**Kick-off memo: waiter robot for hospital restaurants**

A regional health authority is tendering for waiter robots. Its restaurant staff spend mealtimes walking with plates and dirty dishes. We will bid with an indoor wheeled robot that carries dishes on three open trays and shows a face and the order on a touch screen of at least 12 inches. Plan for 120 a year.

What it must do:

- Carry 10 kg on each tray. Each must take a half-size canteen tray (325 x 265 mm) flat, with 190 mm clear above. The top one serves dining tables, so 650 to 850 mm high.
- Travel at 1 m/s, and start and stop at 0.5 m/s² so that glasses stay upright.
- Climb 1 in 20 ramps, cross 5 mm door sills on dry tile (friction 0.6), and turn about in a 700 mm gangway.
- Stop short of a descending stair, even on wet tile (friction 0.3).
- Run 8 hours on a charge, then recharge within 6 hours at the authority's docks: two spring contacts 52 mm apart, 130 mm above the floor, 29.2 V, 5 A.
- Weigh no more than 60 kg empty, for two porters, and stand no higher than 1,300 mm, so that people see over it.
- Keep spilled soup off the electrics.
- Have an emergency stop that still takes power from the wheels after any single fault in it.
- Let two people change the upper part on site in 30 minutes with hand tools. Later contracts will want other uppers on the same base.

Works cost should stay under US$6,500 a robot, with US$40,000 for all tooling. We are a small sheet-metal and machining shop. We have no moulding presses, and two fitters do final assembly without a hoist.

---

**What the floor asks of the wheels**

1. *Load case.* At the limits the robot weighs 60 + 30 = 90 kg. On a 1 in 20 ramp, with 2% rolling resistance and a 0.5 m/s² start, it needs 90 x (9.81 x 0.07 + 0.5) = 107 N. On 165 mm wheels that is 4.4 Nm each. For shocks I let one tyre carry half the weight, about 450 N.

2. *Round base, drive wheels on its centre line.* The tray corners reach furthest, 279 mm from the centre, so the robot turns in 558 mm. Drive wheels 150 mm behind the centre would swing the front over 400 mm out, and from the middle of a 700 mm gangway there are only 350 mm. Four casters, at 165 mm fore and aft and 84 mm to each side, hold it upright.

3. *Direct-drive hub motors.* Each gives 4.5 Nm rated, 12 Nm peak and 150 rpm; 1 m/s needs 116 rpm. A geared motor would have to fit in the 78 mm between tyre and battery, where the suspension arm already takes 30 mm. The wheel turns on a 6003 and a 6002 bearing, whose static ratings of about 3 kN are far above 450 N.

**Six wheels on an uneven floor**

4. *Rocker arms.* Six rigid wheels would leave a drive wheel hanging. Sprung drive wheels between four fixed casters are simpler, but then the payload goes to the casters. Each tyre would keep its empty load, an estimated 109 N, and a wet stop from 1 m/s would take 0.72 m, beyond the 0.69 m of warning (decision 9). So each milled aluminium arm carries a drive wheel 100 mm behind its pivot and a front caster ahead of it. Payload then bears on both, and the tyre carries an estimated 138 N. The rear casters are fixed to the chassis.

5. *Pivot, spring and stops.* The arm turns on a 12 mm shoulder screw in two plastic bushes, 20 mm apart. The tyre's middle lies 46 mm outside the arm's, so a 450 N shock against the stop right above the axle loads each bush with 450 x 46 / 20 = 1,035 N, or 7 MPa on 12 x 12 mm, which filled nylon stands. The spring is pressed 4.5 mm at about 23 N/mm, so it pushes with about 100 N. The wheel moves some 6 mm down and 10 mm up, between rubber stops. These are rated for 17 kg, or 167 N, so the ones above the axles must be changed for stops that stand the 450 N shock. A further buffer above the arm's front end resists diving.

**A base that carries any upper**

6. *Frame.* A 4 mm steel chassis plate and 3 mm walls are tabbed together and welded. Two layers of 30 mm aluminium profile would fill 60 of the 86 mm between plate and deck, where the boards go. The battery hangs low between the wheels.

7. *Posts and joint.* Four aluminium posts lift the top plate 45 mm above the deck, so the lidar sees out between them. Each 36 x 16 mm blade points at the lidar and so blocks a strip 16 mm wide, not 36 mm. Every upper uses the same joint: six M6 screws on a 350 mm circle and two 6 mm dowels. With every 10 kg load at a tray's front edge the joint takes 3 x 98 N x 0.253 m, about 75 Nm, which pulls 4 x 75 / (6 x 0.35) = 143 N on the worst screw.

**Trays open to the diner**

8. *Two columns, not four.* Four corner posts would stand in the way of plates. Two side columns leave front and rear open. Each has a 60 x 20 x 2 mm aluminium tube inside. With every 10 kg load at a tray's front edge, each tube takes up to 39 Nm: 39,000 / 3,700 mm³ = 10.5 MPa at the screw holes. The trays slide in from the front onto ledges and are screwed to the tubes through brackets.

**Seeing a stair in time**

9. *Two edge sensors look 15° down* from 177 mm up and meet the floor 690 mm ahead of the front casters. In a hard stop each tyre keeps an estimated 126 N: 2 x 126 x 0.3 / 81 kg = 0.93 m/s², so the robot needs 0.54 m plus 0.1 m for sensing. Backward it has one cliff sensor and goes at 0.2 m/s. A rear caster can reach a slanting edge first, so each needs a sensor that sees the floor behind its swinging wheel.

**Power, stop and spills**

10. *Battery.* 25.6 V x 20 Ah = 512 Wh. At 5 A it charges in a little over 4 hours if it is switched off, through two plated brass contacts at the rear or a cord.

11. *Stop button.* It has two closed contacts. Each feeds one of two relays in series and one enable input of the motor drive. If one contact or relay sticks, the other still cuts the power.

12. *Cables and spills.* The deck is a closed roof over the base's boards, and foam seals the posts, lidar and camera hood where they pass the drum cover. Leads climb inside the rear posts and the columns, with drip loops below the sockets. Motor cables enter the hollow axles and are potted there. Tray lamps connect through spring pins, so a tray has no plug.

**Shells on a small tooling budget**

13. *Vacuum forming.* Injection moulds for six shells, most of them 500 mm across, would pass US$40,000. Six forming tools for ABS should come cheaper, but they and the lens mould have no quotes yet. Shapes with undercuts are printed in PA12. Only the tray lenses, 720 a year, get a mould, and it is small.

**Making**

- Laser, brake and weld: frame and brackets.
- Laser and drilling jig: aluminium plates.
- Mill and lathe: arms, forks, posts, hubs, axles.
- Hot bending: acrylic panels and light ring.
- Bought: motor parts, bearings, casters, dampers, battery, motor drive, computers, sensors, display.

**Assembly and service**

1. Weld and coat the frame; hang the arms, dampers and wheels.
2. Fit boards, battery and harness, then the deck with its posts.
3. Fit pillars, skirt, casters, drum cover, top plate and panels.
4. Build the rack aside with its cap, screen and two upper trays. Two people lift it on; it weighs an estimated 16 kg.
5. Fit the six screws, three plugs, ring lid and lowest tray.

The rear panel unscrews from outside for the fuses. The battery comes out from below.

**Check against the brief**

- *10 kg a tray:* to be tested; of the load path only the tubes and the joint's screws are worked out. The trays, their brackets, the column feet and the posts must follow before release.
- *Canteen tray:* met; the mat is 430 x 344 mm.
- *190 mm clear:* met, 217 mm above the lowest tray and 192 mm above the other two. Evenly spaced trays would leave only 167 mm at the rear of the top one, under the stop button's housing, so it sits 25 mm lower.
- *Top tray height:* met, 733 mm at the mat.
- *Screen:* met, 13.3 inches.
- *Speed and ramp:* met on the level, but missed on ramps in start and downhill speed. The motors' ratings suffice for the climb, and on dry tile the tyres grip with 2 x 138 x 0.6 = 166 N against 107 N. Up a wet ramp they grip with only 83 N, so on ramps, which are marked on its map, the controller eases every start to 0.2 m/s². That takes 90 x (9.81 x 0.07 + 0.2) = 80 N and is to be tested. This start, and the 0.7 m/s down ramps (see Stair), fall short of the brief's figures; the authority has yet to be asked about both.
- *Gentle stops:* to be tested. With all payload on the trays' front halves it dives at an estimated 1 m/s², which a 0.5 m/s² stop down a ramp nearly reaches.
- *Sills:* to be tested; estimated 8 mm at friction 0.6.
- *Gangway:* met, 558 mm.
- *Stair:* missed backward, where a rear caster can reach a slanting edge before the cliff sensor does. Where each rear caster's sensor sits, and how far behind the wheel it must see, has to be worked out with the larger base. Forward it is 0.64 m against 0.69 m on level wet tile, to be tested. Down a ramp a wet stop reaches only 0.93 - 0.49 = 0.44 m/s², so the controller keeps to 0.7 m/s there, which needs 0.56 m plus 0.07 m for sensing.
- *8 hours:* missed in service. The battery lasts 8.5 hours at an average of 60 W, but the robot docks at 20% charge, after 6.8 hours, so a full shift needs a top-up. The battery must grow to at least 8 x 60 / 0.8 = 600 Wh, so 24 Ah, and more for the brakes and ageing; the 60 W have to be measured first, and the bay checked for room.
- *Recharge:* to be tested; 24 Ah at 5 A take 4.8 hours switched off, and what the brakes add must fit in the 6. The contacts match the docks' 52 mm and 130 mm, but lie 9 mm inside the drum; whether the docks' springs reach that far is a question for the authority.
- *Mass and height:* height met, 1,165 mm. The mass is an estimated 51 kg, which leaves 9 kg for the larger base, brakes and larger battery; their weight must still be added up.
- *Spills, stop circuit, 30-minute change:* to be tested.
- *Cost:* not costed; parts and tooling must be priced against both limits before release. Forming tools, laser-cut plate and bought motor parts serve it.

Weak spots that must go: the narrow caster track under a tall rack means that a push at the cap of about 37 N forward or 52 N sideways starts an empty robot leaning (estimates). Casters and arm pivots must move outward on a larger base; leaning, diving, grip, turning width and the warning before a stair have to be worked out. It has no holding brake, so it must be parked on the level, and it rolls away after a stop on a ramp. Each drive wheel needs a spring-applied brake that closes when power is cut, worked out to hold on a ramp without causing a dive. The 8 mm between tyre and arm can't take it, so the larger base must make room.

The model that follows doesn't have these changes yet; the larger base, brakes, rear sensors, larger battery and stronger bump stops hold up its release.

design.py (build123d, millimetres) builds the pieces and their assembly, and ends with product, the parts list, where each made piece names the folder of its shop programs. Its other words: bodies: what moves as one, the first standing still; joins: how the copies of a body hold; joints: a tree, each at 0 in the pose drawn; flexible: thin and springy; stops: copies that meet at the end of a range; loops: pins that close a linkage; rolls: how it runs on the floor; springs: their two ends; cables: drawn only; order: each copy with the way it comes from, and how far; show: about six seconds of the product at work; along: threaded on before the wire is fixed; bends: pressed aside as the other moves; carries: the load of its use; yearly: how many are made in a year; spec: the ratings, loads, sizes and flows of such a product; drives: what moves each axis; tools: tool points with their payload. Part 1 of 5:

FILE: design.py
"""Waiter robot: a round differential-drive base on two hub motors and four casters, under a rack of three trays with a face screen.
X is forward, Y left, Z up; the origin lies on the floor between the drive wheels."""

import functools
import math

from build123d import *


# Drum
DRUM_R = 250
DRUM_Z, DRUM_TOP = 42.5, 202.5
DRUM_EDGE = 11  # radius of the upper and lower edges
SHELL, SHELL_DRAFT = 2.5, 2  # formed ABS: wall, degrees
NOTCH_Z, NOTCH_Y, NOTCH_RAMP, NOTCH_BLEND = 58, 135, 20, 15  # raised floor over the casters
SKIRT_OPENING_R, SKIRT_OPENING_Y, WHEEL_WELL_X, CASTER_SWEEP, OPENING_CORNER = 238, 161, 88, 60.5, 8
SKIRT_FIX, SKIRT_SPACER = (122, 190), 55
PANEL_T, PANEL_Z, PANEL_TOP, PANEL_CORNER = 3, 76, 186, 8
FRONT_PANEL_ARC, REAR_PANEL_ARC, PANEL_LEAN = 66.5, 82, 4  # degrees each side; both ends lean back
SEAM_Z, SEAM = 88, 0.3  # the pillars stand on the skirt here; gap at each seam
FLANGE_T, FLANGE_LAP = 2.5, 2.5  # flanges that back the panels: thickness, degrees of lap
PILLAR_FIX_R, PILLAR_FIX_AT, LUG_D, LUG_H = 233, (72, 93), 12, 11
BAND_Z, BAND_ARC, BAND_CORNER, BAND_HOLLOW = 148, 40.5, 2, 6  # sensor band in the front panel
BAND_FIX_R, BAND_FIX_AT, BAND_SPACER, BAND_LUG_H = 232, 22, 15, 8
ANGLE_T, ANGLE_W, ANGLE_H, ANGLE_FOOT, ANGLE_FIX, ANGLE_AT = 2.5, 24, 32, 23, 14.7, (50, 141, 160)  # the panels' brackets are screwed to the chassis from below
HATCH_SCREW_Z, HATCH_HOLE, DRIVER_HOLE = 120, 7, 9  # the rear panel is the hatch to fuses and battery plug: it unscrews from outside
SONAR_AT, SONAR_POCKET, SONAR_Z, SONAR_D, SONAR_L = 36, (29, 32, 18), 168, 16, 14
SONAR_SPOT, EDGE_SPOT = (-3.5, 0.5), (8.5, 9.5, 2)  # on a pocket's floor: away from the nose, up, out
EDGE_D, EDGE_L, EDGE_HEADING, EDGE_DOWN = 8, 12, 10, 15  # edge sensors see the floor 690 ahead of the casters and 40 outside the tyres
HOOD_X, HOOD_Y = 198, 60  # the camera hood stands in the drum cover's front edge
DRUM_CAMERA, DRUM_CAMERA_UP = (226, 0, 190), 50
PANE, PANE_CORNER, PANE_PLAY, PANE_WALL = (32, 97, 1), 13, 0.3, 3  # a clear pane on foam tape shuts the camera's pocket
DRAIN_AT, DRAIN_D, DRAIN_FALL = (15, 30, 2.5), 3, 20  # from the pocket's lowest edge out through the band
SERVICE_ARC, SERVICE_Z, SERVICE_TOP, SERVICE_CORNER, SERVICE_X, SERVICE_FIX = 14, 114, 176, 5, -238, (-226, 52)
CONTACT, CONTACT_Y, CONTACT_Z, CONTACT_SLEEVE = (36, 18, 3), 26, 130, (4.3, 7)  # a sleeve carries clamp and current from contact to terminal
SWITCH_AT, SWITCH_D, SWITCH_L, SWITCH_PANEL, SOCKET_AT, SOCKET_D = (-26, 158), 20, 22, 2, (26, 158), 16
COVER_FIX, COVER_SPACER = [(80, 172), (-113, 170), (182, 76)], 6  # beside the seals
SEAL_FREE, SEAL_W, SEAL_GRIP, LIDAR_SEAL_FREE = 8, 7, 0.3, 3  # the drum cover squeezes closed-cell foam round all that passes it

# Frame
CHASSIS_R, CHASSIS_Z, CHASSIS_T = 240, 100, 4
CHASSIS_TOP = CHASSIS_Z + CHASSIS_T
DECK_R, DECK_Z, DECK_T, DECK_NOTCH, DECK_FIX = 242, 190, 4, (203, 55), (114, 110)  # the deck is a closed roof over the boards
DECK_TOP = DECK_Z + DECK_T
WALL_T, WALL_BEND, WALL_H = 3, 3, DECK_Z - CHASSIS_TOP
CROSS_X, CROSS_FOOT_Y, CROSS_TOP_Y, CROSS_FLANGE, CROSS_FLANGE_Y = 98, 205, 172, 27, 122
SIDE_Y, WALL_WINDOW = 103, (60, 44)
TAB, TAB_H, TAB_PLAY, CROSS_TAB_Y = 30, 3.5, 0.5, 60
BUSHING_HOLE, BUSHING_BORE, BUSHING_D = 22.2, 19, 24.5  # an XT60 plug passes
BATTERY_WAY, MOTOR_WAY, LINK_WAY = (88, 166), (121, 128), (121, 162)  # y and z of the cable ways in the cross walls
BAY, ARM_NOTCH, WHEEL_NOTCH = (184, 200), (-32, 70, SIDE_Y + WALL_T), (90, 170)  # openings in the chassis plate
CASTER_NOTCH, TAIL_Y = (78, 98), 105  # the front casters' brackets rise through the plate
BOW_R, BOW_T, BOW_Z, BOW_TOP, BOW_ARC = 246.5, 2.5, 62, 96, 60  # a steel bow backs the skirt at nose and tail
BOW_TAB_W, BOW_TAB_TOP, BOW_TABS = 24, CHASSIS_TOP - 1, (-56, -12, 12, 56)  # its tabs are welded to ears of the chassis plate

# Battery
BATTERY, BATTERY_Z, BATTERY_PAD, PAD_FREE = (176, 190, 110), 50, 2, 3  # the strap squeezes the soft pad by a third
CRADLE_T, CRADLE_BEND, CRADLE_X, CRADLE_Y, CRADLE_FLANGE_X, CRADLE_FIX = 2, 2, 89, 113, 121, (112, 103)
STRAP_T, STRAP_W, STRAP_FIX_Y = 1.5, 40, 106

# Casters
CASTER_AT, CASTER_D, CASTER_W, CASTER_TRAIL = (165, 84), 75, 36, 20
CASTER_PLATE, CASTER_HOLES, CASTER_RACE, CASTER_RACE_H, CASTER_AXLE = (67, 77, 2.5), (51.5, 61.5), 50, 9, 8
CASTER_RING = (12, 18, 1.5)  # raised round the axle: inside, outside, height

# Suspension: each arm is a rocker with a drive wheel behind its pivot and a front caster ahead of it; the rear casters are on the chassis.
# Thrust presses the tyre down and lightens the caster that meets a sill; payload, and the weight that comes forward in a stop, bear on both
WHEEL_D, WHEEL_W, WHEEL_Y = 165, 46, 196
TYRE_SHOULDERS, TYRE_GROOVE, TYRE_GROOVE_Z = (10, 3), (3, 2), 16  # inner and outer shoulder; the groove runs beside the outer one
TYRE_SLOTS, TYRE_SLOT, TYRE_SLOT_R = 7, (7, 3, 1.5), 75  # in the outer wall
AXLE_Z = WHEEL_D / 2
PIVOT_X, PIVOT_Z, PIVOT_D, PIVOT_BORE, DROOP, BUMP = 100, 74, 12, 12.02, 3.5, 6  # degrees that the wheel goes down and up
ARM_Y, ARM_W, ARM_BOSS, ARM_TAIL, ARM_TAIL_Z, ARM_TOP = 150, 29.8, 12, 74, -4, 26
HANGER_T, HANGER_INNER, HANGER_LOW, HANGER_TAPER, HANGER_FIX, HANGER_FIX_Z = 5, 45, 72, (7, 20), 20, 78  # the bracket from an arm's tail to its caster
BUSH_D, BUSH_L, BUSH_FLANGE = 14, 12, 20
FORK_L, FORK_TIP, FORK_WEB, FORK_GAP, FORK_EARS, FORK_FIX_X, FORK_FIX_Y, FORK_THREAD = 36, 13, 10, 32, (16, 8), 12, (130, 157), 11
CLAMP, CLAMP_FIX, CLAMP_GAP, CLAMP_THREAD = (44, 29, 12), (30, 16), 0.5, 15  # screws at 5 Nm
LOWER_EYE, UPPER_EYE = (42, 104), (78, 172)  # x and z
EYE_D, EYE_W, EYE_PIN, EYE_BORE, EYE_SLOT, EYE_LUG = 12, 10, 6, 6.05, 10.4, 9
CLEVIS_H, CLEVIS_FIX, CLEVIS_THREAD, CLEVIS_THROAT = 18, 10, 11, 9
DAMPER_L = math.dist(LOWER_EYE, UPPER_EYE)
DAMPER_D, DAMPER_BODY, DAMPER_ROD, SEAT_AT = 18, 40, 6, 14  # the collar's thread passes over the eye
SPRING_D, SPRING_WIRE, SPRING_COILS, SPRING_FITTED, SPRING_FREE = 28, 3.5, 4.5, 46, 50.5  # 23 N/mm, 104 N as fitted: each tyre bears 110 N empty and 140 N loaded
COLLAR_D, COLLAR_H, COLLAR_PILOT, COLLAR_PIN_HOLE = 28, 5, (20.6, 4), (3, 3)
BUFFER_D, BUFFER_H, DROOP_STOP_X, STOP_POST_L, STOP_POST_THREAD = 20, 10, 157, 70, 17
DIVE_BUFFER_X, DIVE_BUFFER_H = 134, 15  # presses 1 into the arm's tail at rest, and with the spring holds the rack against diving

# Hub motor; z runs outward from the wheel's middle
RIM_D, RIM_FLANGE_D, RIM_Z = 130, 138, (-19, 18, 21)
HUB_FACE = [(62, 21), (50, 28), (30, 28), (20, 32), (18, 34)]  # radius and z of the raised outer face
FACE_HOLES, FACE_HOLE, FACE_HOLE_R = 8, (6, 3), 43
MAGNET_RING, MAGNETS, MAGNET_T, MAGNET_Z = (114, 108), 30, 3, (-9, 13)
STATOR_D, STATOR_BORE, STATOR_TEETH, STATOR_Z, WINDING, COIL_R = 101, 56, 27, (-8, 12), 4, (35, 48)
INNER_BEARING, INNER_BEARING_Z = (17, 22.8, 35, 10), -28  # 6003: bore, inner ring, outside, width
OUTER_BEARING, OUTER_BEARING_Z = (15, 20.4, 32, 9), 17  # 6002
HUB_COVER_T, HUB_SCREW_R, HUB_SCREWS, HUB_THREAD, HUB_BOSS_D, HUB_BOSS_Z = 3, 61, 6, 10, 44, -30
AXLE_D, AXLE_FLAT, AXLE_END, AXLE_SHOULDER, AXLE_COLLAR, AXLE_SEAT = 16, 6.5, -61, -31.1, 22, 20
AXLE_BORE, AXLE_LEAD_BORE, LEAD_HOLE, LEAD_Z = 8, 4, 6, -13.5
KEY, KEY_Z, KEYSEAT = (6, 6, 14), 2, 3.5  # DIN 6885 key for a 20 mm shaft
CARRIER_LIP, CARRIER_HOLES, CARRIER_HOLE_R = (60, 2), 12, 19
ENCODER_D, ENCODER_H, ENCODER_MAGNET, ENCODER_MAGNET_Z = 13, 2.5, (6, 2.5), 29.5
HALL_R, HALL_ARC, HALL_PAD_T, HALL_LEADS = (28.5, 52), 52, 1, (31, 25)  # the leads are soldered in at this radius and angle, clear of the coils
HALL_BODY, HALL_LEG, HALL_LEG_PITCH, HALL_HOLE, HALL_NOTCH = (1.5, 4, 3), 0.4, 1.27, 0.75, (4.2, 4)  # TO-92S, in notches of the tooth tips
HALL_SENSOR_R, HALL_PITCH = 49.4, 3 * 360 / STATOR_TEETH  # every third slot: 120 electrical degrees apart
LEAD_SLEEVE = (5.2, 3.5, 11.5)  # bore, and from where to where it lines the leads' outlet
MOTOR_CABLE, JACKET_END, AXLE_GROMMET = 6, LEAD_Z - 12, (12, 1.5, 6)  # the jacket is potted in the axle behind a grommet: flange, its thickness, depth
MOTOR_CLIP_X, MOTOR_CLIP, MOTOR_CLIP_SPACER = -82, (10, 1, 10), 20  # a P-clip holds the cable's other end: width, band, screw from the cable
LEAD_IN = 0.5
EDGE_BREAK = 0.3  # on the cut edges of the cap plate and the tray frames that a hand meets
PRESS, JOURNAL_PLAY, CARRIER_PRESS = 0.02, 0.01, 0.05  # N7 seats of the turning outer rings and P9 keyseat; g6 journals, on which the inner rings slide; the axle in its carrier
BEARING_FLOAT, TYRE_STRETCH = 0.2, 4  # room behind the 6002, so that the cover's screws don't load the balls; the tyre's bore is so much under its rim

# Posts, lidar and top plate
POST, POST_STEP, POST_CORNER = (36, 16, 45), (10, 5.5), 2
POST_AT = [(106, 174, 96), (-127, 146, 150)]  # x, y and heading: each blade points at the lidar
POST_SCREW_X, POST_THREAD, POST_BORE_X, POST_BORE, POST_DOWEL_X, POST_DOWEL, POST_DOWEL_DEPTH = 11.5, 18, -4, 12, -13.5, 4, 9
POST_LINER = (11, 11.9, 70)  # bore, outside, length; it passes JST XH 2-way and GH plugs, and stands 8 above the adapter against spills
LINER_PLUG, LINER_PAIR = (14, 1.5, 6), 2.3  # a slit rubber plug shuts it round its cables: flange, its thickness, depth; the left two lie so far off the middle
LIDAR_X, LIDAR_D, LIDAR_HEAD, LIDAR_SHOULDER, LIDAR_TOP = 126, 46, 39, 223, 235
LIDAR_FLANGE, LIDAR_FIX_R, LIDAR_LEAD_X = (74, 4), 33.5, 146
TOP_R, TOP_Z, TOP_T = 243.5, DECK_TOP + POST[2], 6
MODULE_R, MODULE_SCREWS, MODULE_DOWEL, DISH_FIX, TIP_ROOM = 175, 6, 6, (100, 70), 8  # the joint that all upper modules share

# Light ring
RACK_R = 253.5
RING_Z, RING_TOP, RING_ARC, RING_COVER_TOP = 250, 273, 179.9, 283.5
RING_R, RING_T = 254, 5  # a light guide of diffusing acrylic, fed through its lower edge; its upper edge is painted white
RING_H = RING_TOP - RING_Z - 2 * SEAM
DISH_EDGE, RING_COVER_EDGE = 10, 5
ADAPTER_R, ADAPTER_Z, ADAPTER_T, ADAPTER_WINDOW, ADAPTER_WAY = 248.5, TOP_Z + TOP_T, 6, (70, 152), 34
ADAPTER_TOP = ADAPTER_Z + ADAPTER_T
RING_FIX, RING_SPACER = [(196, 42), (160, 120), (45, 195)], 30
RING_OPENING_R, LID_R, LID_T = 186, 208, 1.5  # under the lowest tray, a lid opens the way to the module screws and plugs
LID_SEAL, LID_WASHER = (187, 194, 3), (4.3, 9, 2)  # the lid comes down on washers, and squeezes its foam by a third
COLUMN_SEAL_T, COLUMN_SEAL_GRIP = 4, 1.2
CLIP_T, CLIP_W, CLIP_H, CLIP_FOOT, CLIP_FIX, CLIP_AT = 2, 14, 25, 22, 14, 40  # clear, so that they cast no shadow
RING_STRIP, RING_STRIP_ARC, RING_LEAD_NOTCH = (5, 1.6), 178.5, 12  # stuck round the adapter's rim, it shines up into the ring's edge; its lead comes down a notch at the rear

# Columns
COLUMN_W, COLUMN_Y, COLUMN_LEAN, COLUMN_X = 122, 221, 4, 25  # COLUMN_X: the middle, on the ring cover
COLUMN_SEAMS, COLUMN_FLARE = (300, 656, 967), 7
COLUMN_WALL, LIP_H, LIP_T, LIP_PLAY = 2, 5, 1.4, 0.5
COLUMN_RIB = (12, 0.75)  # the sleeves bear on the core with it
BRACKET_WASHER = (5.3, 15)  # the brackets clamp on these, through the sleeves' walls
SHIM, SHIM_SLOT = (66, 20, 1), 6  # a tray slides in with this gap on each side; a shim of 0.5, 1 or 1.5 then fills it
CORE, CORE_Y, CORE_FROM, CORE_TO = (60, 20, 2), 234, 272, 959  # aluminium box tube, which starts above the light ring
PLUG_PLAY, PLUG_SPIGOT, PLUG_HEAD_W, PLUG_CROSS, PLUG_FIX, PLUG_THREAD = 0.4, 48, 62, (14, 38), 19, 18
LAMP_WAYS, MAIN_WAY, WAY_Y = (36, 42, 48), -42, 232  # cables in the columns, from the middle

# Trays
TRAY_L, TRAY_W, TRAY_H, TRAY_CORNER = 506, 420, 28, 125
TRAY_LEVELS, TRAYS = (290, 519, 723), 3  # the top tray sits lower, to clear the stop button's housing by 190
TRAY_WALL, TRAY_DRAFT, TRAY_EDGE, TRAY_RIM, TRAY_SLOPE, TRAY_FLOOR = 2, 3, 4, 26, 20, 8
TRAY_SLOT, TRAY_NOTCH_H, TRAY_NOTCH_CORNER = 126, 12, 6
LENS_AT, LENS_ARC, LENS_LEAN = 34.5, 23.5, 25
LENS_WALL, LENS_FOOT_R, LENS_FIX_R, LENS_FIX_AT = 2, 101, 107, 14
LENS_FOOT_ARC, LENS_ROOT = LENS_FIX_AT + 4, LENS_WALL / 2  # the wall runs into the foot with this radius
TRAY_STRIP, TRAY_LED_R = (8, 80, 2.5), 106  # straight, behind each lens
LAMP_PINS, LAMP_PAD, LAMP_CONTACT_Z = (12, 8, 8), (15, 14, 6), 17  # spring pins in each column meet a pad in the tray's bracket
TRAY_FRAME_Z, TRAY_FRAME_T, TRAY_FRAME_INSET, TRAY_EAR, TRAY_WINDOW, TRAY_GRID = 2, 4, 3.5, 112, (78, 94), (100, 116)
TRAY_FIX, BOND_NUT = (239.5, 60), (14, 1.2, 7)
RAMP_DEPTH, RAMP_ANGLE, RAMP_PAST = 2, 30, 6  # under each ear, it presses the spring pins in as the tray is lowered
MAT_INSET, MAT_T = 38, 1.5
BRACKET_T, BRACKET_L, BRACKET_NECK, BRACKET_RISE, BRACKET_SCREWS, BRACKET_SCREW_H = 10, 180, 114, 22, 46, 10
BRACKET_FIX_X, BRACKET_THREAD, BRACKET_NOTCH, BRACKET_NOTCH_X = 74, 12, (16, 15), 46
LEDGE = (112, 3, 24)  # under each tray, on the column's inner face

# Cap and screen
CAP_Z, CAP_TOP, CAP_FLAT_R, CAP_CROWN, CAP_EDGE = 980, 1030, 170, 300, 4
CAP_PLATE_R, CAP_PLATE_T, CAP_FIX, CAP_OPENING, CAP_NOTCH_X = 250.3, 5, (95, 115), (88, 182, 72), 217
CAP_SLOT_ARC, CAP_SLOT_MIDDLE, CAP_SLOT_TOP, CAP_SLOT_CORNER, CAP_SLOT_LEAN = 17.5, 987, 997, 10, 20
CAP_CAMERA, CAP_CAMERA_DOWN, CAP_HOOD_FIX = (231, 0, 994), 35, (209, 66)
CAP_HOOD_MOUTH_X, CAP_HOOD_ROOF = 225.5, (1009, 100)  # the roof over the camera's view: its top and width
SCREEN_AT, SCREEN_TILT, SCREEN_W, SCREEN_T, SCREEN_CORNER = (-66, 0, 1164), 36, 330, 11, 12
GLASS, GLASS_FROM = (194, 324, 1.2), 3
GLASS_ROOM, GASKET_T = 1, 0.8
DISPLAY_BACK = (180, 308, 3.3)  # 13.3 inch panel
SPINE = [(-102, 1032), (45, 1046), (188, 1031.5)]  # the low ridge that runs under the screen
SPINE_W, CHIN_BLEND = 156, 55
CHIN_TOE = 0.8  # the chin ends where it is so thick, not in a feather edge
RIDGE_TOE = 1  # the ridges end against the screen's slopes in a land so high
BOND_LINE = 0.1  # under the ridges
STAND_T, STAND_W, STAND_BEND, STAND_DEPTH, STAND_FROM, STAND_RISER_X, STAND_TOE_X, STAND_FIX = 3, 120, 6, 9.5, 50, 132, 176, (156, 45)
VESA, VESA_AT, VESA_PAD = 75, 102, (130, 164, 4.5)
POD_X, POD_W, POD_H, POD_SLOPE, POD_EDGE = (-221, -157), 74, 55, 11, 9  # housing under the cap; the button stands proud of the cap's rim by little more than its travel
POD_WALL, POD_FIX, STOP_Z, STOP_HOLE, TRAY_CAMERA_AT = 2.5, (20.5, 27), 951, 22.3, (-191, -19)
SPEAKER, SPEAKER_AT, SPEAKER_HOLES, GRILLE_HOLE = 40, (20, 140), 33, 4

# Electronics
CAMERA, CAMERA_HOLES = (25, 90, 25), 45
BOX_Z, BOX_FIX = 145, (70, 27)  # servo drive and computer hang on the cross walls
DRIVE_BOX, COMPUTER_BOX, BOX_FLANGE = (70, 130, 31), (70, 130, 42), (150, 3)
BOARD_T, BOARD_Z = 1.6, 116
POWER_BOARD, POWER_BOARD_X, POWER_BOARD_FIX, POWER_BOARD_MIDDLE = (76, 196), -177, (33, 92), 20
SHELF_T, SHELF_FIX, SHELF_SPACER, SHELF_POST = 2, (26, 32), 15, 8  # carries the power board above the rear casters' nuts
CONTROL_BOARD, CONTROL_BOARD_X, CONTROL_BOARD_FIX = (56, 104), 176, (9, 33)  # its posts stand between the front casters' brackets
RACK_BOARD, RACK_BOARD_X, RACK_BOARD_FIX, RACK_BOARD_LIFT = (70, 110), 0, (30, 50), 6
MEDIA_BOARD, MEDIA_BOARD_X, MEDIA_BOARD_FIX, MEDIA_BOARD_Z = (72, 100), -30, (31, 45), 992
BOX_SOCKET_X, BOX_SOCKET_PITCH = 20, 17
DRIVE_SOCKET, ENABLE_SOCKET, CAMERA_SOCKET, CONTROL_SOCKET = (2, 160), (21, 160), (0, 147), (-24, 150)  # y and z on the boxes' faces
POWER_SOCKETS = {"battery": (24, -80), "switch": (-22, -70), "drive": (24, 2), "dock": (-21, -10), "charger": (-21, 5),
                 "control": (-17, 21), "stop": (3, 21), "enable": (18, 21), "computer": (-17, 87), "rack": (17, 87)}
CONTROL_SOCKETS = {"power": (0, 45), "can": (0, -46), "serial": (-14, -24), "front cliff": (-22, 34), "rear cliff": (-22, -34),
                   "left sonar": (22, 35), "right sonar": (22, -35), "left edge": (22, 23), "right edge": (22, -23)}
RACK_SOCKETS = {"base": 37, "loop": 26, "link": -28, "ring": 0, "main": -12, "stop": 10, "lamps": (10, 22, 34)}  # along the board's edges
MEDIA_END_X, MEDIA_SIDE_Y = 14, 24  # sockets
CLIFF_X, CLIFF_D, ANTENNA_AT = 224, 12, (135, -180)  # one cliff sensor at the nose and one at the tail

# Threads and standard holes (ISO 261, ISO 273)
PITCH = {3: 0.5, 4: 0.7, 5: 0.8, 6: 1, 8: 1.25, 10: 1.5}
TAP_DRILL = {3: 2.5, 4: 3.3, 5: 4.2, 6: 5, 8: 6.8, 10: 8.5}
CLEAR = {3: 3.4, 4: 4.5, 5: 5.5, 6: 6.6, 8: 9}
SUNK_HEAD = 2.24  # ISO 10642, times the thread
CLINCH = {4: (5.4, 7.9, 2), 5: (6.4, 8.7, 2), 6: (8.7, 11, 4)}  # shank, body, height
CLINCH_POST, RIVET_NUT_HOLE = 4.2, 7
GROMMET_GRIP, LINER_PLUG_GRIP = 0.1, 0.4  # a side: a grommet's thin wall is so much too large for its hole and too tight for its cable; a plug's thick one is larger

# Screws that pass acrylic clamp a flanged sleeve, under which it floats by 0.1: bore, outside, length, flange
HATCH_SLEEVE, CLIP_SLEEVE, LENS_SLEEVE, SLEEVE_FLANGE = (4.2, 5.5, 3.4, 10), (4.2, 5.5, 2.1, 9), (3.2, 4.2, 2.1, 7.5), 0.6
CLIP_HOLE, LENS_HOLE = 6, 4.8

LOW = (Align.CENTER, Align.CENTER, Align.MIN)
HIGH = (Align.CENTER, Align.CENTER, Align.MAX)
X, Y, Z = Vector(1, 0, 0), Vector(0, 1, 0), Vector(0, 0, 1)
SIDES = (1, -1)  # left, right


def sin(degrees):
    return math.sin(math.radians(degrees))


def cos(degrees):
    return math.cos(math.radians(degrees))


def tan(degrees):
    return math.tan(math.radians(degrees))


def polar(radius, degrees, about=(0, 0)):
    return about[0] + radius * cos(degrees), about[1] + radius * sin(degrees)


def pair(x, y):
    """A place and its twin on the other side."""
    return [(x, y), (x, -y)]


def four(x, y, about=(0, 0)):
    return [(about[0] + i * x, about[1] + j * y) for i in SIDES for j in SIDES]


def column_x(z):
    """The middle of a column at height z."""
    return COLUMN_X - (z - RING_COVER_TOP) * tan(COLUMN_LEAN)


def on_posts(x, posts=POST_AT):
    """The same spot on each post, x along its blade."""
    return [spot for px, py, heading in posts for spot in pair(*polar(x, heading, (px, py)))]


def looking(at, degrees):
    """The plane of a camera's face that looks forward and so far up."""
    return Plane(at, x_dir=(sin(degrees), 0, -cos(degrees)), z_dir=(cos(degrees), 0, sin(degrees)))


def radial(radius, degrees, z):
    """The plane on the drum's side at that heading, its z outward and its y upward."""
    return Plane((*polar(radius, degrees), z), x_dir=(-sin(degrees), cos(degrees), 0), z_dir=(cos(degrees), sin(degrees), 0))


# Hole patterns that two pieces share
BRACKET_SCREW_Z = [z + TRAY_H + BRACKET_SCREW_H for z in TRAY_LEVELS]
BRACKET_X = [column_x(z) for z in BRACKET_SCREW_Z]
TRAY_HALF = COLUMN_Y - SHIM[2]  # over the brackets
BRACKET_Y = TRAY_HALF - BRACKET_T / 2
TRAY_CORNER_AT = (TRAY_L / 2 - TRAY_CORNER, TRAY_W / 2 - TRAY_CORNER)
LENS_HOLES = [spot for turn in (-LENS_FIX_AT, LENS_FIX_AT) for spot in pair(*polar(LENS_FIX_R, LENS_AT + turn, TRAY_CORNER_AT))]
TRAY_HOLES = [[spot for way in SIDES for spot in pair(x + way * BRACKET_FIX_X, BRACKET_Y)] for x in BRACKET_X]
FRONT_CASTER_SCREWS, REAR_CASTER_SCREWS = ([spot for at in pair(way * CASTER_AT[0], CASTER_AT[1]) for spot in four(CASTER_HOLES[0] / 2, CASTER_HOLES[1] / 2, at)] for way in SIDES)
CHASSIS_NUTS = REAR_CASTER_SCREWS + four(*CRADLE_FIX)
HANGER_SCREW_X = [CASTER_AT[0], CASTER_AT[0] - HANGER_FIX]
FORK_HOLES = [spot for way in SIDES for y in FORK_FIX_Y for spot in pair(PIVOT_X + way * FORK_FIX_X, y)]
CLEVIS_HOLES = [(side * ARM_Y + way * CLEVIS_FIX, UPPER_EYE[1]) for side in SIDES for way in SIDES]
BOX_HOLES = four(*BOX_FIX, (0, BOX_Z))
POWER_BOARD_HOLES = four(*POWER_BOARD_FIX) + [(way * POWER_BOARD_FIX[0], POWER_BOARD_MIDDLE) for way in SIDES]
SHELF_POSTS, SHELF_HOLES = [(POWER_BOARD_X + x, y) for x, y in POWER_BOARD_HOLES], four(*SHELF_FIX, (POWER_BOARD_X, 0))
CONTROL_POSTS = four(*CONTROL_BOARD_FIX, (CONTROL_BOARD_X, 0))
CLIFF_HOLES = [(way * CLIFF_X, 0) for way in SIDES]
MOTOR_CLIP_HOLES = pair(MOTOR_CLIP_X, MOTOR_WAY[0] + MOTOR_CLIP[2])
COVER_HOLES = [spot for at in COVER_FIX for spot in pair(*at)]
RACK_BOARD_HOLES = four(*RACK_BOARD_FIX, (RACK_BOARD_X, 0))
RING_HOLES = [spot for at in RING_FIX for spot in four(*at)]
MEDIA_BOARD_HOLES = four(*MEDIA_BOARD_FIX, (MEDIA_BOARD_X, 0))
LIDAR_HOLES = [polar(LIDAR_FIX_R, a, (LIDAR_X, 0)) for a in (60, 180, 300)]
PILLAR_HOLES = [spot for a in PILLAR_FIX_AT for spot in pair(*polar(PILLAR_FIX_R, a))]
BAND_HOLES = pair(*polar(BAND_FIX_R, BAND_FIX_AT))
ANGLE_R, ANGLE_HEADINGS = DRUM_R - PANEL_T - 0.3, [side * a for a in ANGLE_AT for side in SIDES]
ANGLE_HOLES = [polar(ANGLE_R - ANGLE_FIX, a) for a in ANGLE_HEADINGS]
HATCH_HEADINGS = ANGLE_HEADINGS[2:]
MODULE_HOLES = [polar(MODULE_R, 30 + k * 360 / MODULE_SCREWS) for k in range(MODULE_SCREWS)]
MODULE_DOWELS = [(MODULE_R, 0), (-MODULE_R, 0)]
POST_WAYS = on_posts(POST_BORE_X, POST_AT[1:])  # cables rise in the rear posts
CLIP_HEADINGS = [CLIP_AT, -CLIP_AT, 180 - CLIP_AT, 180 + CLIP_AT]
CLIP_R = RING_R - RING_T - 0.1
CLIP_HOLES = [polar(CLIP_R - CLIP_FIX, a) for a in CLIP_HEADINGS]
FOOT_HOLES, HEAD_HOLES = ([spot for k in (-1, 0, 1) for spot in pair(column_x(z) + k * PLUG_FIX, CORE_Y)] for z in (ADAPTER_TOP, CAP_Z))
POD_HOLES = four(*POD_FIX, (sum(POD_X) / 2, 0))
SPEAKER_SCREWS = [spot for at in pair(*SPEAKER_AT) for spot in four(SPEAKER_HOLES / 2, SPEAKER_HOLES / 2, at)]
HUB_HOLES = [polar(HUB_SCREW_R, k * 360 / HUB_SCREWS) for k in range(HUB_SCREWS)]
FACE_SPOTS = [polar(FACE_HOLE_R, (k + 0.5) * 360 / FACE_HOLES) for k in range(FACE_HOLES)]
HALL_TURNS = (HALL_PITCH, 0, -HALL_PITCH)
SCREEN = Plane(SCREEN_AT, x_dir=(cos(SCREEN_TILT), 0, -sin(SCREEN_TILT)), z_dir=(sin(SCREEN_TILT), 0, cos(SCREEN_TILT)))  # x runs down the face
VESA_HOLES = four(VESA / 2, VESA / 2, (VESA_AT, 0))
CORE_L = (CORE_TO - CORE_FROM) / cos(COLUMN_LEAN)
ARM_AXLE = (PIVOT_X, AXLE_Z - PIVOT_Z)  # from the pivot; the arm's own x runs toward the axle
ARM_EYE = (PIVOT_X - LOWER_EYE[0], LOWER_EYE[1] - PIVOT_Z)
ARM_SEAT_Z = ARM_AXLE[1] - AXLE_FLAT + CLAMP_GAP
CLAMP_HOLES = four(CLAMP_FIX[0] / 2, CLAMP_FIX[1] / 2)


# ---------------------------------------------------------------- features


def holes(places, d, on=Plane.XY, depth=None):
    """Holes of one size on a plane: through, or so deep below it."""
    with Locations(on), Locations(*places):
        if depth:
            Cylinder(d / 2, depth, align=HIGH, mode=Mode.SUBTRACT)
        else:
            Hole(d / 2)


def tapped(places, m, on, depth):
    """Blind threads, each with its tap drill's run-out."""
    holes(places, m, on, depth)
    holes(places, TAP_DRILL[m], on, depth + 3 * PITCH[m])


def sunk(places, m, on):
    """Clearance holes, countersunk for ISO 10642 heads."""
    holes(places, CLEAR[m], on)
    mouths(places, CLEAR[m], on, (SUNK_HEAD * m - CLEAR[m]) / 2)


def mouths(places, d, on, size=LEAD_IN):
    """Lead-in chamfers on bores."""
    with Locations(on), Locations(*places):
        Cone(d / 2, d / 2 + size, size, align=HIGH, mode=Mode.SUBTRACT)


def level(z, way=1):
    """A level plane at height z that looks up or down; x and y keep their names if it looks up."""
    return Plane((0, 0, z), x_dir=X, z_dir=Z * way)


def corners(sketch, *places):
    """The corners of a sketch nearest to these places."""
    return [sketch.vertices().sort_by_distance((*place, 0))[0] for place in places]


def slab(low, high):
    """A box between two corners."""
    return Solid.make_box(*(Vector(high) - Vector(low)), Plane(low))


def turned(outline):
    """The solid that an outline of radii and heights sweeps about Z."""
    with BuildPart() as solid:
        with BuildSketch(Plane.XZ):
            Polygon(*outline, align=None)
        revolve(axis=Axis.Z)
    return solid.part


def sector(r0, r1, z0, z1, arc, heading=0):
    """Part of a ring, arc degrees to each side of a heading."""
    with BuildPart() as solid:
        with BuildSketch(Plane.XZ.rotated((0, 0, heading - arc))):
            with Locations(((r0 + r1) / 2, (z0 + z1) / 2)):
                Rectangle(r1 - r0, z1 - z0)
        revolve(axis=Axis.Z, revolution_arc=2 * arc)
    return solid.part


def window(r0, r1, z0, z1, arc, corner, lean=0, middle=None):
    """A window in a round wall, about +X, with round corners; its ends lean outward, going up, from the height middle."""
    middle = (z0 + z1) / 2 if middle is None else middle
    with BuildPart() as solid:
        add(sector(r0, r1, z0, z1, arc + math.degrees((z1 - z0) * abs(tan(lean)) / r0) + 1))
        for side in SIDES:
            out = Vector(-sin(arc), side * cos(arc), 0) * cos(lean) - Z * sin(lean)
            split(bisect_by=Plane((0, 0, middle), z_dir=out), keep=Keep.BOTTOM)
        fillet([e for e in solid.edges().filter_by(GeomType.LINE) if abs(e.tangent_at().Z) < 1e-3], corner)
    return solid.part


def dish(radius, z_rim, z_floor, edge, wall=0, past=0):
    """The body of a formed round cover, radius wide at its rim, or the room in it; it runs past the rim by so much."""
    way = math.copysign(1, z_floor - z_rim)
    knee = (radius - wall - (abs(z_floor - z_rim) - wall) * tan(SHELL_DRAFT), z_floor - way * wall)
    with BuildPart() as solid:
        with BuildSketch(Plane.XZ) as half:
            Polygon((0, z_rim - way * past), (radius - wall + past * tan(SHELL_DRAFT), z_rim - way * past), knee, (0, knee[1]), align=None)
            fillet(corners(half, knee), edge - wall)
        revolve(axis=Axis.Z)
    return solid.part


def folded(path, t, radius):
    """The section of bent sheet whose middle follows the path."""
    with BuildSketch() as section:
        with BuildLine():
            FilletPolyline(*path, radius=radius + t / 2)
            offset(amount=t / 2, side=Side.BOTH, kind=Kind.ARC)
        make_face()
        for end, before in ((path[0], path[1]), (path[-1], path[-2])):
            with Locations(Location(end, math.degrees(math.atan2(end[1] - before[1], end[0] - before[0])))):
                Rectangle(t, 2 * t, align=(Align.MIN, Align.CENTER), mode=Mode.SUBTRACT)
    return section.sketch


def camera_seat(face, flare):
    """Room for a bar camera behind its face, its widening view, its two screws and its lead."""
    with BuildPart() as room:
        with BuildSketch(face):
            RectangleRounded(CAMERA[0] + 0.6, CAMERA[1] + 0.6, 10)
        extrude(amount=-CAMERA[2])
        with BuildSketch(face):
            RectangleRounded(CAMERA[0] + 0.6, CAMERA[1] + 0.6, 10)
        with BuildSketch(face.offset(24)):
            RectangleRounded(CAMERA[0] + flare[0], CAMERA[1] + flare[1], 10)
        loft()
        with BuildSketch(face.offset(-CAMERA[2])):
            with Locations(*pair(0, CAMERA_HOLES / 2)):
                Circle(CLEAR[3] / 2)
            RectangleRounded(10, 16, 3)
        extrude(amount=-12)
    return room.part


def camera_cradle(face):
    with BuildPart() as cradle:
        with BuildSketch(face):
            RectangleRounded(CAMERA[0] + 6, CAMERA[1] + 6, 12)
        extrude(amount=-CAMERA[2] - 3)
    return cradle.part


# ---------------------------------------------------------------- drum


def panel_shape(front, gap=0, r0=DRUM_R - 12, r1=DRUM_R + 5):
    """The room that a glossy panel takes, with a gap at its ends."""
    arc, lean = (FRONT_PANEL_ARC, PANEL_LEAN) if front else (REAR_PANEL_ARC, -PANEL_LEAN)
    room = window(r0, r1, PANEL_Z - gap, PANEL_TOP + gap, arc + math.degrees(gap / DRUM_R), PANEL_CORNER, lean)
    return room if front else room.rotate(Axis.Z, 180)


def skirt_body(wall=0, past=0):
    """The skirt before it is trimmed, or the room in it."""
    crest, foot = (NOTCH_Y + 0.3 * wall, wall), (NOTCH_Y + NOTCH_RAMP + 0.3 * wall, DRUM_Z - NOTCH_Z + wall)  # the sheet is drawn a little thinner on the ramps
    with BuildPart() as body:
        add(dish(DRUM_R + (SEAM_Z - PANEL_Z) * tan(SHELL_DRAFT), SEAM_Z, DRUM_Z, DRUM_EDGE, wall, past))
        with BuildSketch(Plane((DRUM_R, 0, NOTCH_Z), x_dir=Y, z_dir=X)) as notch:
            run = (2 * foot[0] - crest[0], 2 * foot[1] - crest[1])
            Polygon(crest, (-crest[0], crest[1]), (-run[0], run[1]), run, align=None)
            fillet(notch.vertices().group_by(Axis.Y)[-1], NOTCH_BLEND + wall)
        extrude(amount=2 * DRUM_R + 5, both=True, mode=Mode.SUBTRACT)
    return body.part


def skirt_opening():
    with BuildSketch() as opening:
        Rectangle(2 * DRUM_R, 2 * SKIRT_OPENING_Y)
        Rectangle(2 * WHEEL_WELL_X, 2 * DRUM_R)
        Circle(SKIRT_OPENING_R, mode=Mode.INTERSECT)
        fillet([v for v in opening.vertices() if abs(v.Y) > SKIRT_OPENING_Y - 1], OPENING_CORNER)
        with Locations(*four(*CASTER_AT)):
            Circle(CASTER_SWEEP)
    return opening.sketch


PANEL_MIDDLE = (PANEL_Z + PANEL_TOP) / 2
SKIRT_NOTCHES = [(heading, arc + math.degrees((SEAM + abs(PANEL_MIDDLE - z) * tan(lean)) / DRUM_R))
                 for heading, arc, lean, z in ((0, FRONT_PANEL_ARC, -PANEL_LEAN, SEAM_Z), (180, REAR_PANEL_ARC, PANEL_LEAN, PANEL_Z + PANEL_CORNER))]  # as wide as each panel is in the skirt


def make_skirt():
    with BuildPart() as skirt:
        add(skirt_body())
        add(skirt_body(SHELL, 1), mode=Mode.SUBTRACT)
        extrude(skirt_opening(), amount=SEAM_Z, mode=Mode.SUBTRACT)
        for heading, arc in SKIRT_NOTCHES:
            add(window(DRUM_R - 12, DRUM_R + 5, PANEL_Z - SEAM, PANEL_TOP, arc, PANEL_CORNER).rotate(Axis.Z, heading), mode=Mode.SUBTRACT)
        holes(four(*SKIRT_FIX), CLEAR[4])
        holes(ANGLE_HOLES[:2], DRIVER_HOLE)  # for the front panel's screws
    return skirt.part


def post_opening():
    with BuildSketch() as opening:
        with Locations(*[Location((x, side * y), side * heading) for x, y, heading in POST_AT for side in SIDES]):
            RectangleRounded(POST[0] + 3, POST[1] + 3, POST_CORNER + 1.5)
    return opening.sketch


def lidar_opening():
    with BuildSketch() as opening:
        with Locations((LIDAR_X, 0)):
            Circle(LIDAR_D / 2 + 1)
    return opening.sketch


def hood_opening():
    with BuildSketch() as opening:
        with Locations((HOOD_X - 0.5, 0)):
            RectangleRounded(70, 2 * HOOD_Y + 1, 4, align=(Align.MIN, Align.CENTER))
    return opening.sketch


def drum_cover_body(wall=0, past=0):
    return dish(DRUM_R, PANEL_TOP + SEAM, DRUM_TOP, DRUM_EDGE, wall, past)


def make_drum_cover():
    # Its rim parts from the pillars at the panels' upper edge, so that it leaves the forming tool
    with BuildPart() as cover:
        add(drum_cover_body())
        add(drum_cover_body(SHELL, 1), mode=Mode.SUBTRACT)
        for opening in (post_opening(), lidar_opening(), hood_opening()):
            extrude(opening, amount=DRUM_TOP + 1, mode=Mode.SUBTRACT)
        holes(COVER_HOLES, CLEAR[3])
    return cover.part


def make_post_gasket():
    with BuildPart() as gasket:
        with BuildSketch():
            RectangleRounded(POST[0] + 2 * SEAL_W, POST[1] + 2 * SEAL_W, POST_CORNER + SEAL_W)
            RectangleRounded(POST[0] - SEAL_GRIP, POST[1] - SEAL_GRIP, POST_CORNER, mode=Mode.SUBTRACT)
        extrude(amount=SEAL_FREE)
    return gasket.part


def make_lidar_gasket():
    with BuildPart() as gasket:
        Cylinder(LIDAR_D / 2 + SEAL_W, LIDAR_SEAL_FREE, align=LOW)
        Hole((LIDAR_D - SEAL_GRIP) / 2)
    return gasket.part


def deck_notch(inset=0):
    with BuildSketch() as notch:
        with Locations((DECK_NOTCH[0] + inset, 0)):
            RectangleRounded(80, 2 * (DECK_NOTCH[1] - inset), 6 - inset, align=(Align.MIN, Align.CENTER))
    return notch.sketch


def make_hood_gasket():
    """Lies under the seam between the drum cover and the camera hood."""
    with BuildPart() as gasket:
        with BuildSketch():
            add(deck_notch(HOOD_X - DECK_NOTCH[0] - SEAL_W - 1))
            add(deck_notch(), mode=Mode.SUBTRACT)
            Circle(DRUM_R - DRUM_EDGE, mode=Mode.INTERSECT)
        extrude(amount=SEAL_FREE)
    return gasket.part


def make_front_panel():
    with BuildPart() as panel:
        add(panel_shape(True, 0, DRUM_R - PANEL_T, DRUM_R))
        add(window(DRUM_R - 12, DRUM_R + 5, BAND_Z, PANEL_TOP + 10, BAND_ARC, BAND_CORNER), mode=Mode.SUBTRACT)
    return panel.part


def make_rear_panel():
    with BuildPart() as panel:
        add(panel_shape(False, 0, DRUM_R - PANEL_T, DRUM_R))
        add(window(DRUM_R - 12, DRUM_R + 5, SERVICE_Z, SERVICE_TOP, SERVICE_ARC, SERVICE_CORNER).rotate(Axis.Z, 180), mode=Mode.SUBTRACT)
        for heading in HATCH_HEADINGS:
            holes([(0, 0)], HATCH_HOLE, radial(DRUM_R, heading, HATCH_SCREW_Z), PANEL_T + 1)
    return panel.part


ANGLE_PATH = [(-ANGLE_FOOT, ANGLE_T / 2), (-ANGLE_T / 2, ANGLE_T / 2), (-ANGLE_T / 2, ANGLE_H)]
ANGLE_THREAD = Plane((0, 0, HATCH_SCREW_Z - CHASSIS_Z + ANGLE_T), z_dir=X)


def make_panel_bracket():
    with BuildPart() as bracket:
        extrude(Plane.XZ * folded(ANGLE_PATH, ANGLE_T, ANGLE_T), amount=ANGLE_W / 2, both=True)
        holes([(-ANGLE_FIX, 0)], CLEAR[4])
        holes([(0, 0)], 4, ANGLE_THREAD, ANGLE_T)
    return bracket.part

def lugs(places, top, height):
    """Lugs that reach in from the drum's wall."""
    with BuildPart() as solid:
        with BuildSketch(level(top)):
            for x, y in places:
                with Locations(Location((x, y), math.degrees(math.atan2(y, x)))):
                    Circle(LUG_D / 2)
                    Rectangle(DRUM_R - PANEL_T - 1 - math.hypot(x, y), LUG_D, align=(Align.MIN, Align.CENTER))
        extrude(amount=-height)
    return solid.part


@functools.cache
def make_left_pillar():
    back, inside = 180 - REAR_PANEL_ARC, DRUM_R - PANEL_T
    heading, arc = (back + FRONT_PANEL_ARC) / 2, (back - FRONT_PANEL_ARC) / 2 + FLANGE_LAP + 1
    with BuildPart() as pillar:
        add(sector(inside, DRUM_R, SEAM_Z + SEAM, PANEL_TOP, arc - 0.2, heading))
        for front in (True, False):
            add(panel_shape(front, SEAM), mode=Mode.SUBTRACT)
        add(sector(inside - FLANGE_T, inside, PANEL_Z + 4, DECK_Z, arc, heading))  # flange for the panels, tongue for skirt and cover
        add(sector(inside - 5, inside, SEAM_Z + 8, DECK_Z - LUG_H - 2, arc - 2 * FLANGE_LAP - 2, heading), mode=Mode.SUBTRACT)
        add(lugs(PILLAR_HOLES[::2], DECK_Z, LUG_H))
        holes(PILLAR_HOLES[::2], 5, level(DECK_Z), 9)  # seats for M4 heat-set inserts
    return pillar.part


def make_right_pillar():
    with BuildPart() as pillar:
        add(mirror(make_left_pillar(), about=Plane.XZ, mode=Mode.PRIVATE))
    return pillar.part


def sonar_faces():
    return [radial(DRUM_R - SONAR_POCKET[2], side * SONAR_AT, SONAR_Z) for side in SIDES]


def sonar_seats():
    return [floor.shift_origin(floor.from_local_coords((side * SONAR_SPOT[0], SONAR_SPOT[1], 0))) for floor, side in zip(sonar_faces(), SIDES)]


def edge_faces():
    return [Plane(floor.from_local_coords((side * EDGE_SPOT[0], *EDGE_SPOT[1:])), x_dir=(*polar(1, side * EDGE_HEADING + 90), 0), z_dir=(*polar(cos(EDGE_DOWN), side * EDGE_HEADING), -sin(EDGE_DOWN)))
            for floor, side in zip(sonar_faces(), SIDES)]


def make_sensor_band():
    inside, face = DRUM_R - PANEL_T, looking(DRUM_CAMERA, DRUM_CAMERA_UP)
    hollow_arc = SONAR_AT - math.degrees(SONAR_POCKET[0] / 2 / DRUM_R) + 0.5
    with BuildPart() as hood:
        add(drum_cover_body(0, 1))
        with BuildSketch(level(PANEL_TOP - 2)):
            with Locations((HOOD_X, 0)):
                RectangleRounded(70, 2 * HOOD_Y, 4, align=(Align.MIN, Align.CENTER))
        extrude(amount=30, mode=Mode.INTERSECT)
        with Locations((0, 0, PANEL_TOP - 2)):
            Cylinder(DRUM_R - 0.3, 30, align=LOW, mode=Mode.INTERSECT)
        with Locations((0, 0, DRUM_TOP - SHELL)):
            Cylinder(DRUM_CAMERA[0] - 14, 30, align=HIGH, mode=Mode.SUBTRACT)
        add(drum_cover_body(SHELL, 3) - extrude(deck_notch(0.5), amount=DRUM_TOP, mode=Mode.PRIVATE), mode=Mode.SUBTRACT)  # its edge laps over deck and gasket
    with BuildPart() as trough:  # closes the pocket's floor and ends, from the camera to the drum's wall
        with BuildSketch(face.offset(-PANE_WALL)):
            RectangleRounded(PANE[0] + 2 * (PANE_PLAY + PANE_WALL), 2 * DECK_NOTCH[1] - 1.2, 6)
        extrude(amount=30)
        add(drum_cover_body(0.6, 60), mode=Mode.INTERSECT)
    with BuildPart() as band:
        add(window(inside, DRUM_R, BAND_Z + SEAM, PANEL_TOP, BAND_ARC - 0.1, BAND_CORNER))
        add(sector(inside - BAND_HOLLOW + 0.5, inside, BAND_Z - 6, PANEL_TOP, BAND_ARC + 1.5))
        with BuildSketch(Plane.XZ.rotated((0, 0, -hollow_arc))):
            with BuildLine():
                ThreePointArc((DRUM_R + 1, BAND_Z + 1), (DRUM_R - BAND_HOLLOW, (BAND_Z + PANEL_TOP) / 2), (DRUM_R + 1, PANEL_TOP - 1))
                Line((DRUM_R + 1, BAND_Z + 1), (DRUM_R + 1, PANEL_TOP - 1))
            make_face()
        revolve(axis=Axis.Z, revolution_arc=2 * hollow_arc, mode=Mode.SUBTRACT)
        for floor, seat, eye in zip(sonar_faces(), sonar_seats(), edge_faces()):
            with Locations(floor.offset(-3)):
                Box(SONAR_POCKET[0] + 5, 2 * (PANEL_TOP - SONAR_Z), SONAR_POCKET[2] - 3, align=LOW)
            with Locations(eye.offset(-8)):
                Cylinder(EDGE_D / 2 + 2, 5, align=LOW)
            with BuildSketch(floor):
                with Locations((0, 3)):
                    RectangleRounded(SONAR_POCKET[0] - 3, SONAR_POCKET[1] - 8, 2)
            with BuildSketch(floor.offset(SONAR_POCKET[2] + 1)):
                RectangleRounded(*SONAR_POCKET[:2], 2)
            loft(mode=Mode.SUBTRACT)
            holes([(0, 0)], SONAR_D + 0.2, seat, 4)
            holes([(0, 0)], EDGE_D + 0.2, eye, EDGE_L + 1)
        add(hood.part)
        add(camera_cradle(face) & drum_cover_body(0.5, 60))
        add(trough.part)
        add(camera_seat(face, (12, 24)), mode=Mode.SUBTRACT)
        with BuildSketch(face):
            RectangleRounded(PANE[0] + 2 * PANE_PLAY, PANE[1] + 2 * PANE_PLAY, PANE_CORNER + PANE_PLAY)
        extrude(amount=30, mode=Mode.SUBTRACT)
        for spot in pair(*DRAIN_AT[:2]):
            holes([(0, 0)], DRAIN_D, Plane(face.from_local_coords((*spot, DRAIN_AT[2])), z_dir=(-cos(DRAIN_FALL), 0, sin(DRAIN_FALL))), 15)
        add(lugs(BAND_HOLES, DECK_Z - BAND_SPACER, BAND_LUG_H) - sector(DRUM_R - BAND_HOLLOW - 1, DRUM_R, BAND_Z, PANEL_TOP, BAND_ARC))
        holes(BAND_HOLES, CLEAR[4])
    return band.part


def make_camera_pane():
    with BuildPart() as pane:
        with BuildSketch():
            RectangleRounded(*PANE[:2], PANE_CORNER)
        extrude(amount=PANE[2])
    return pane.part


def make_pane_gasket():
    with BuildPart() as gasket:
        with BuildSketch():
            RectangleRounded(*PANE[:2], PANE_CORNER)
            RectangleRounded(CAMERA[0] + 0.6, CAMERA[1] + 0.6, 10, mode=Mode.SUBTRACT)
        extrude(amount=GASKET_T)
    return gasket.part


SERVICE_FACE = Plane((SERVICE_X, 0, 0), x_dir=Y, z_dir=X)  # seen from inside: y, z


def make_service_panel():
    # Carries the dock contacts, the main switch and the charger's socket
    inside, middle = DRUM_R - PANEL_T, (SERVICE_Z + SERVICE_TOP) / 2
    width, height = 2 * inside * sin(SERVICE_ARC), SERVICE_TOP - SERVICE_Z
    with BuildPart() as panel:
        add(sector(inside - FLANGE_T, inside, CHASSIS_TOP, SERVICE_TOP + 6, SERVICE_ARC + FLANGE_LAP, 180))
        with BuildSketch(SERVICE_FACE.offset(3)):
            with Locations((0, middle)):
                RectangleRounded(width - 2 * SEAM, height - 2 * SEAM, SERVICE_CORNER + 1)
        extrude(amount=-20)
        with BuildSketch(level(CHASSIS_TOP)):
            with Locations((SERVICE_FIX[0] + 7, 0)):
                RectangleRounded(40, 2 * SERVICE_FIX[1] + 14, 4, align=(Align.MAX, Align.CENTER))
            with Locations(CLIFF_HOLES[1]):
                Circle(CLIFF_D / 2 + 4, mode=Mode.SUBTRACT)
        extrude(amount=4)
        add(sector(DRUM_R, DRUM_R + 30, CHASSIS_TOP - 1, DECK_Z, 40, 180), mode=Mode.SUBTRACT)
        add(sector(inside, DRUM_R + 30, CHASSIS_TOP - 1, CHASSIS_TOP + 5, 40, 180), mode=Mode.SUBTRACT)
        with BuildSketch(SERVICE_FACE):
            with Locations((0, middle)):
                RectangleRounded(width - 8, height - 7, 4)
        extrude(amount=-20, mode=Mode.SUBTRACT)
        with BuildSketch(SERVICE_FACE):
            with Locations(*[(side * CONTACT_Y, CONTACT_Z) for side in SIDES]):
                RectangleRounded(CONTACT[0] + 4, CONTACT[1] + 4, 4)
                RectangleRounded(CONTACT[0] + 0.6, CONTACT[1] + 0.6, 2.3, mode=Mode.SUBTRACT)
        extrude(amount=-1.5)  # rims that keep the contacts from turning
        holes([(side * CONTACT_Y, CONTACT_Z) for side in SIDES], CONTACT_SLEEVE[1] + 0.4, SERVICE_FACE.offset(4), 5)
        holes([SWITCH_AT], SWITCH_D + 0.1, SERVICE_FACE.offset(4), 5)
        holes([SWITCH_AT], SWITCH_D + 6, SERVICE_FACE.offset(4), 4 - SWITCH_PANEL)  # the switch's wings snap behind a thin wall
        holes([SOCKET_AT], SOCKET_D + 0.2, SERVICE_FACE.offset(4), 5)
        holes(pair(*SERVICE_FIX), CLEAR[4], level(CHASSIS_TOP + 4), 4)
    return panel.part


def make_dock_contact():
    with BuildPart() as contact:
        with BuildSketch():
            RectangleRounded(*CONTACT[:2], 2)
        extrude(amount=CONTACT[2])
        sunk([(0, 0)], 4, level(CONTACT[2]))
    return contact.part


# ---------------------------------------------------------------- frame


def make_chassis_plate():
    with BuildPart() as plate:
        with BuildSketch() as outline:
            Circle(CHASSIS_R)
            for side in SIDES:
                with Locations((0, side * (WHEEL_NOTCH[1] + 50))):
                    Rectangle(2 * WHEEL_NOTCH[0], 100, mode=Mode.SUBTRACT)
                with Locations(((ARM_NOTCH[0] + ARM_NOTCH[1]) / 2, side * (ARM_NOTCH[2] + 50))):
                    Rectangle(ARM_NOTCH[1] - ARM_NOTCH[0], 100, mode=Mode.SUBTRACT)
                with Locations((CASTER_AT[0], side * (CASTER_AT[1] + 6))):
                    Rectangle(*CASTER_NOTCH, mode=Mode.SUBTRACT)
                with Locations((CASTER_AT[0] + CASTER_NOTCH[0] / 2, side * (TAIL_Y + CASTER_AT[1] + 6 + CASTER_NOTCH[1] / 2) / 2)):
                    Rectangle(40, CASTER_AT[1] + 6 + CASTER_NOTCH[1] / 2 - TAIL_Y, mode=Mode.SUBTRACT)
            fillet([v for v in outline.vertices() if abs(v.Y) > 1], 4)
            with Locations(*[Location(polar(CHASSIS_R, end + turn), end + turn) for end in (0, 180) for turn in BOW_TABS]):
                Rectangle(16, BOW_TAB_W)
            Circle(BOW_R - BOW_T, mode=Mode.INTERSECT)
            RectangleRounded(*BAY, 3, mode=Mode.SUBTRACT)
            with Locations(*four(CROSS_X + WALL_T / 2, CROSS_TAB_Y)):
                Rectangle(WALL_T + TAB_PLAY, TAB + TAB_PLAY, mode=Mode.SUBTRACT)
        extrude(amount=CHASSIS_T)
        holes(CHASSIS_NUTS, CLINCH[6][0])
        holes(FORK_HOLES + pair(DROOP_STOP_X, ARM_Y) + pair(DIVE_BUFFER_X, ARM_Y), CLEAR[6])
        holes(CONTROL_POSTS, CLINCH_POST)
        holes(four(*SKIRT_FIX) + pair(*SERVICE_FIX) + ANGLE_HOLES + SHELF_HOLES + MOTOR_CLIP_HOLES, 4)
        holes([ANTENNA_AT], 6)
        holes(BAND_HOLES, DRIVER_HOLE)
        holes(CLIFF_HOLES, CLIFF_D)
    return plate.part


def make_skirt_bow():
    inside = BOW_R - BOW_T
    with BuildPart() as bow:
        add(sector(inside, BOW_R, BOW_Z, BOW_TOP, BOW_ARC))
        for heading in BOW_TABS:
            add(sector(inside, BOW_R, BOW_TOP, BOW_TAB_TOP, math.degrees(BOW_TAB_W / (BOW_R + inside)), heading))
    return bow.part


def make_board_shelf():
    with BuildPart() as shelf:
        with BuildSketch():
            RectangleRounded(POWER_BOARD[0] + 4, POWER_BOARD[1] + 2, 6)
        extrude(amount=SHELF_T)
        holes(POWER_BOARD_HOLES, CLINCH_POST)
        holes(four(*SHELF_FIX), CLEAR[4])
    return shelf.part


WALL_FACE = Plane((WALL_T, 0, -CHASSIS_TOP), x_dir=Y, z_dir=X)  # a cross wall's outer face: y, and z above the floor
SIDE_SLOTS = [(side * (SIDE_Y + WALL_T / 2), CHASSIS_TOP + WALL_H / 2 - 6) for side in SIDES]


CROSS_PATH = [(WALL_T / 2, 0), (WALL_T / 2, WALL_H - WALL_T / 2), (CROSS_FLANGE, WALL_H - WALL_T / 2)]


def make_cross_wall():
    relief = WALL_T + WALL_BEND + 2
    with BuildPart() as wall:
        extrude(Plane.XZ * folded(CROSS_PATH, WALL_T, WALL_BEND), amount=CROSS_FLANGE_Y, both=True)
        with BuildSketch(Plane.YZ):
            Polygon((-CROSS_FOOT_Y, 0), (CROSS_FOOT_Y, 0), (CROSS_FOOT_Y, 12), (CROSS_TOP_Y, WALL_H), (-CROSS_TOP_Y, WALL_H), (-CROSS_FOOT_Y, 12), align=None)
            with Locations((0, WALL_H)):
                Rectangle(2 * (CROSS_FLANGE_Y + WALL_T), 2 * relief, mode=Mode.SUBTRACT)
            with Locations((CROSS_TAB_Y, 0), (-CROSS_TAB_Y, 0)):
                Rectangle(TAB, 2 * TAB_H)
        extrude(amount=WALL_T)
        with BuildSketch(WALL_FACE):
            with Locations(*SIDE_SLOTS):
                Rectangle(WALL_T + TAB_PLAY, TAB + TAB_PLAY)
        extrude(amount=-WALL_T, mode=Mode.SUBTRACT)
        holes([(side * y, z) for y, z in (BATTERY_WAY, MOTOR_WAY, LINK_WAY) for side in SIDES], BUSHING_HOLE, WALL_FACE, WALL_T)
        holes(CLEVIS_HOLES, CLEAR[5], WALL_FACE, WALL_T)
        holes(BOX_HOLES, CLINCH[4][0], WALL_FACE, WALL_T)
        holes(pair(DECK_FIX[0] - CROSS_X, DECK_FIX[1]), CLINCH[6][0], level(WALL_H), WALL_T)
    return wall.part


def make_side_wall():
    with BuildPart() as wall:
        with BuildSketch():
            Rectangle(2 * CROSS_X, WALL_H, align=(Align.CENTER, Align.MIN))
            with Locations((0, SIDE_SLOTS[0][1] - CHASSIS_TOP)):
                Rectangle(2 * (CROSS_X + WALL_T - 0.5), TAB)
            with Locations(*[(way * 42, WALL_H / 2) for way in SIDES]):
                RectangleRounded(*WALL_WINDOW, 10, mode=Mode.SUBTRACT)
        extrude(amount=WALL_T)
    return wall.part


def make_deck():
    with BuildPart() as deck:
        with BuildSketch():
            Circle(DECK_R)
            add(deck_notch(), mode=Mode.SUBTRACT)
        extrude(amount=DECK_T)
        holes(four(*DECK_FIX) + pair(0, ARM_Y), CLEAR[6])
        holes(on_posts(POST_SCREW_X), CLEAR[8])
        holes(on_posts(POST_DOWEL_X), POST_DOWEL + 0.1)
        holes(POST_WAYS, POST_BORE + 0.5)
        holes([(LIDAR_LEAD_X, 0)], 9)
        holes(PILLAR_HOLES, CLEAR[4])
        holes(BAND_HOLES, 4)
        holes(LIDAR_HOLES + COVER_HOLES, 3)
    return deck.part
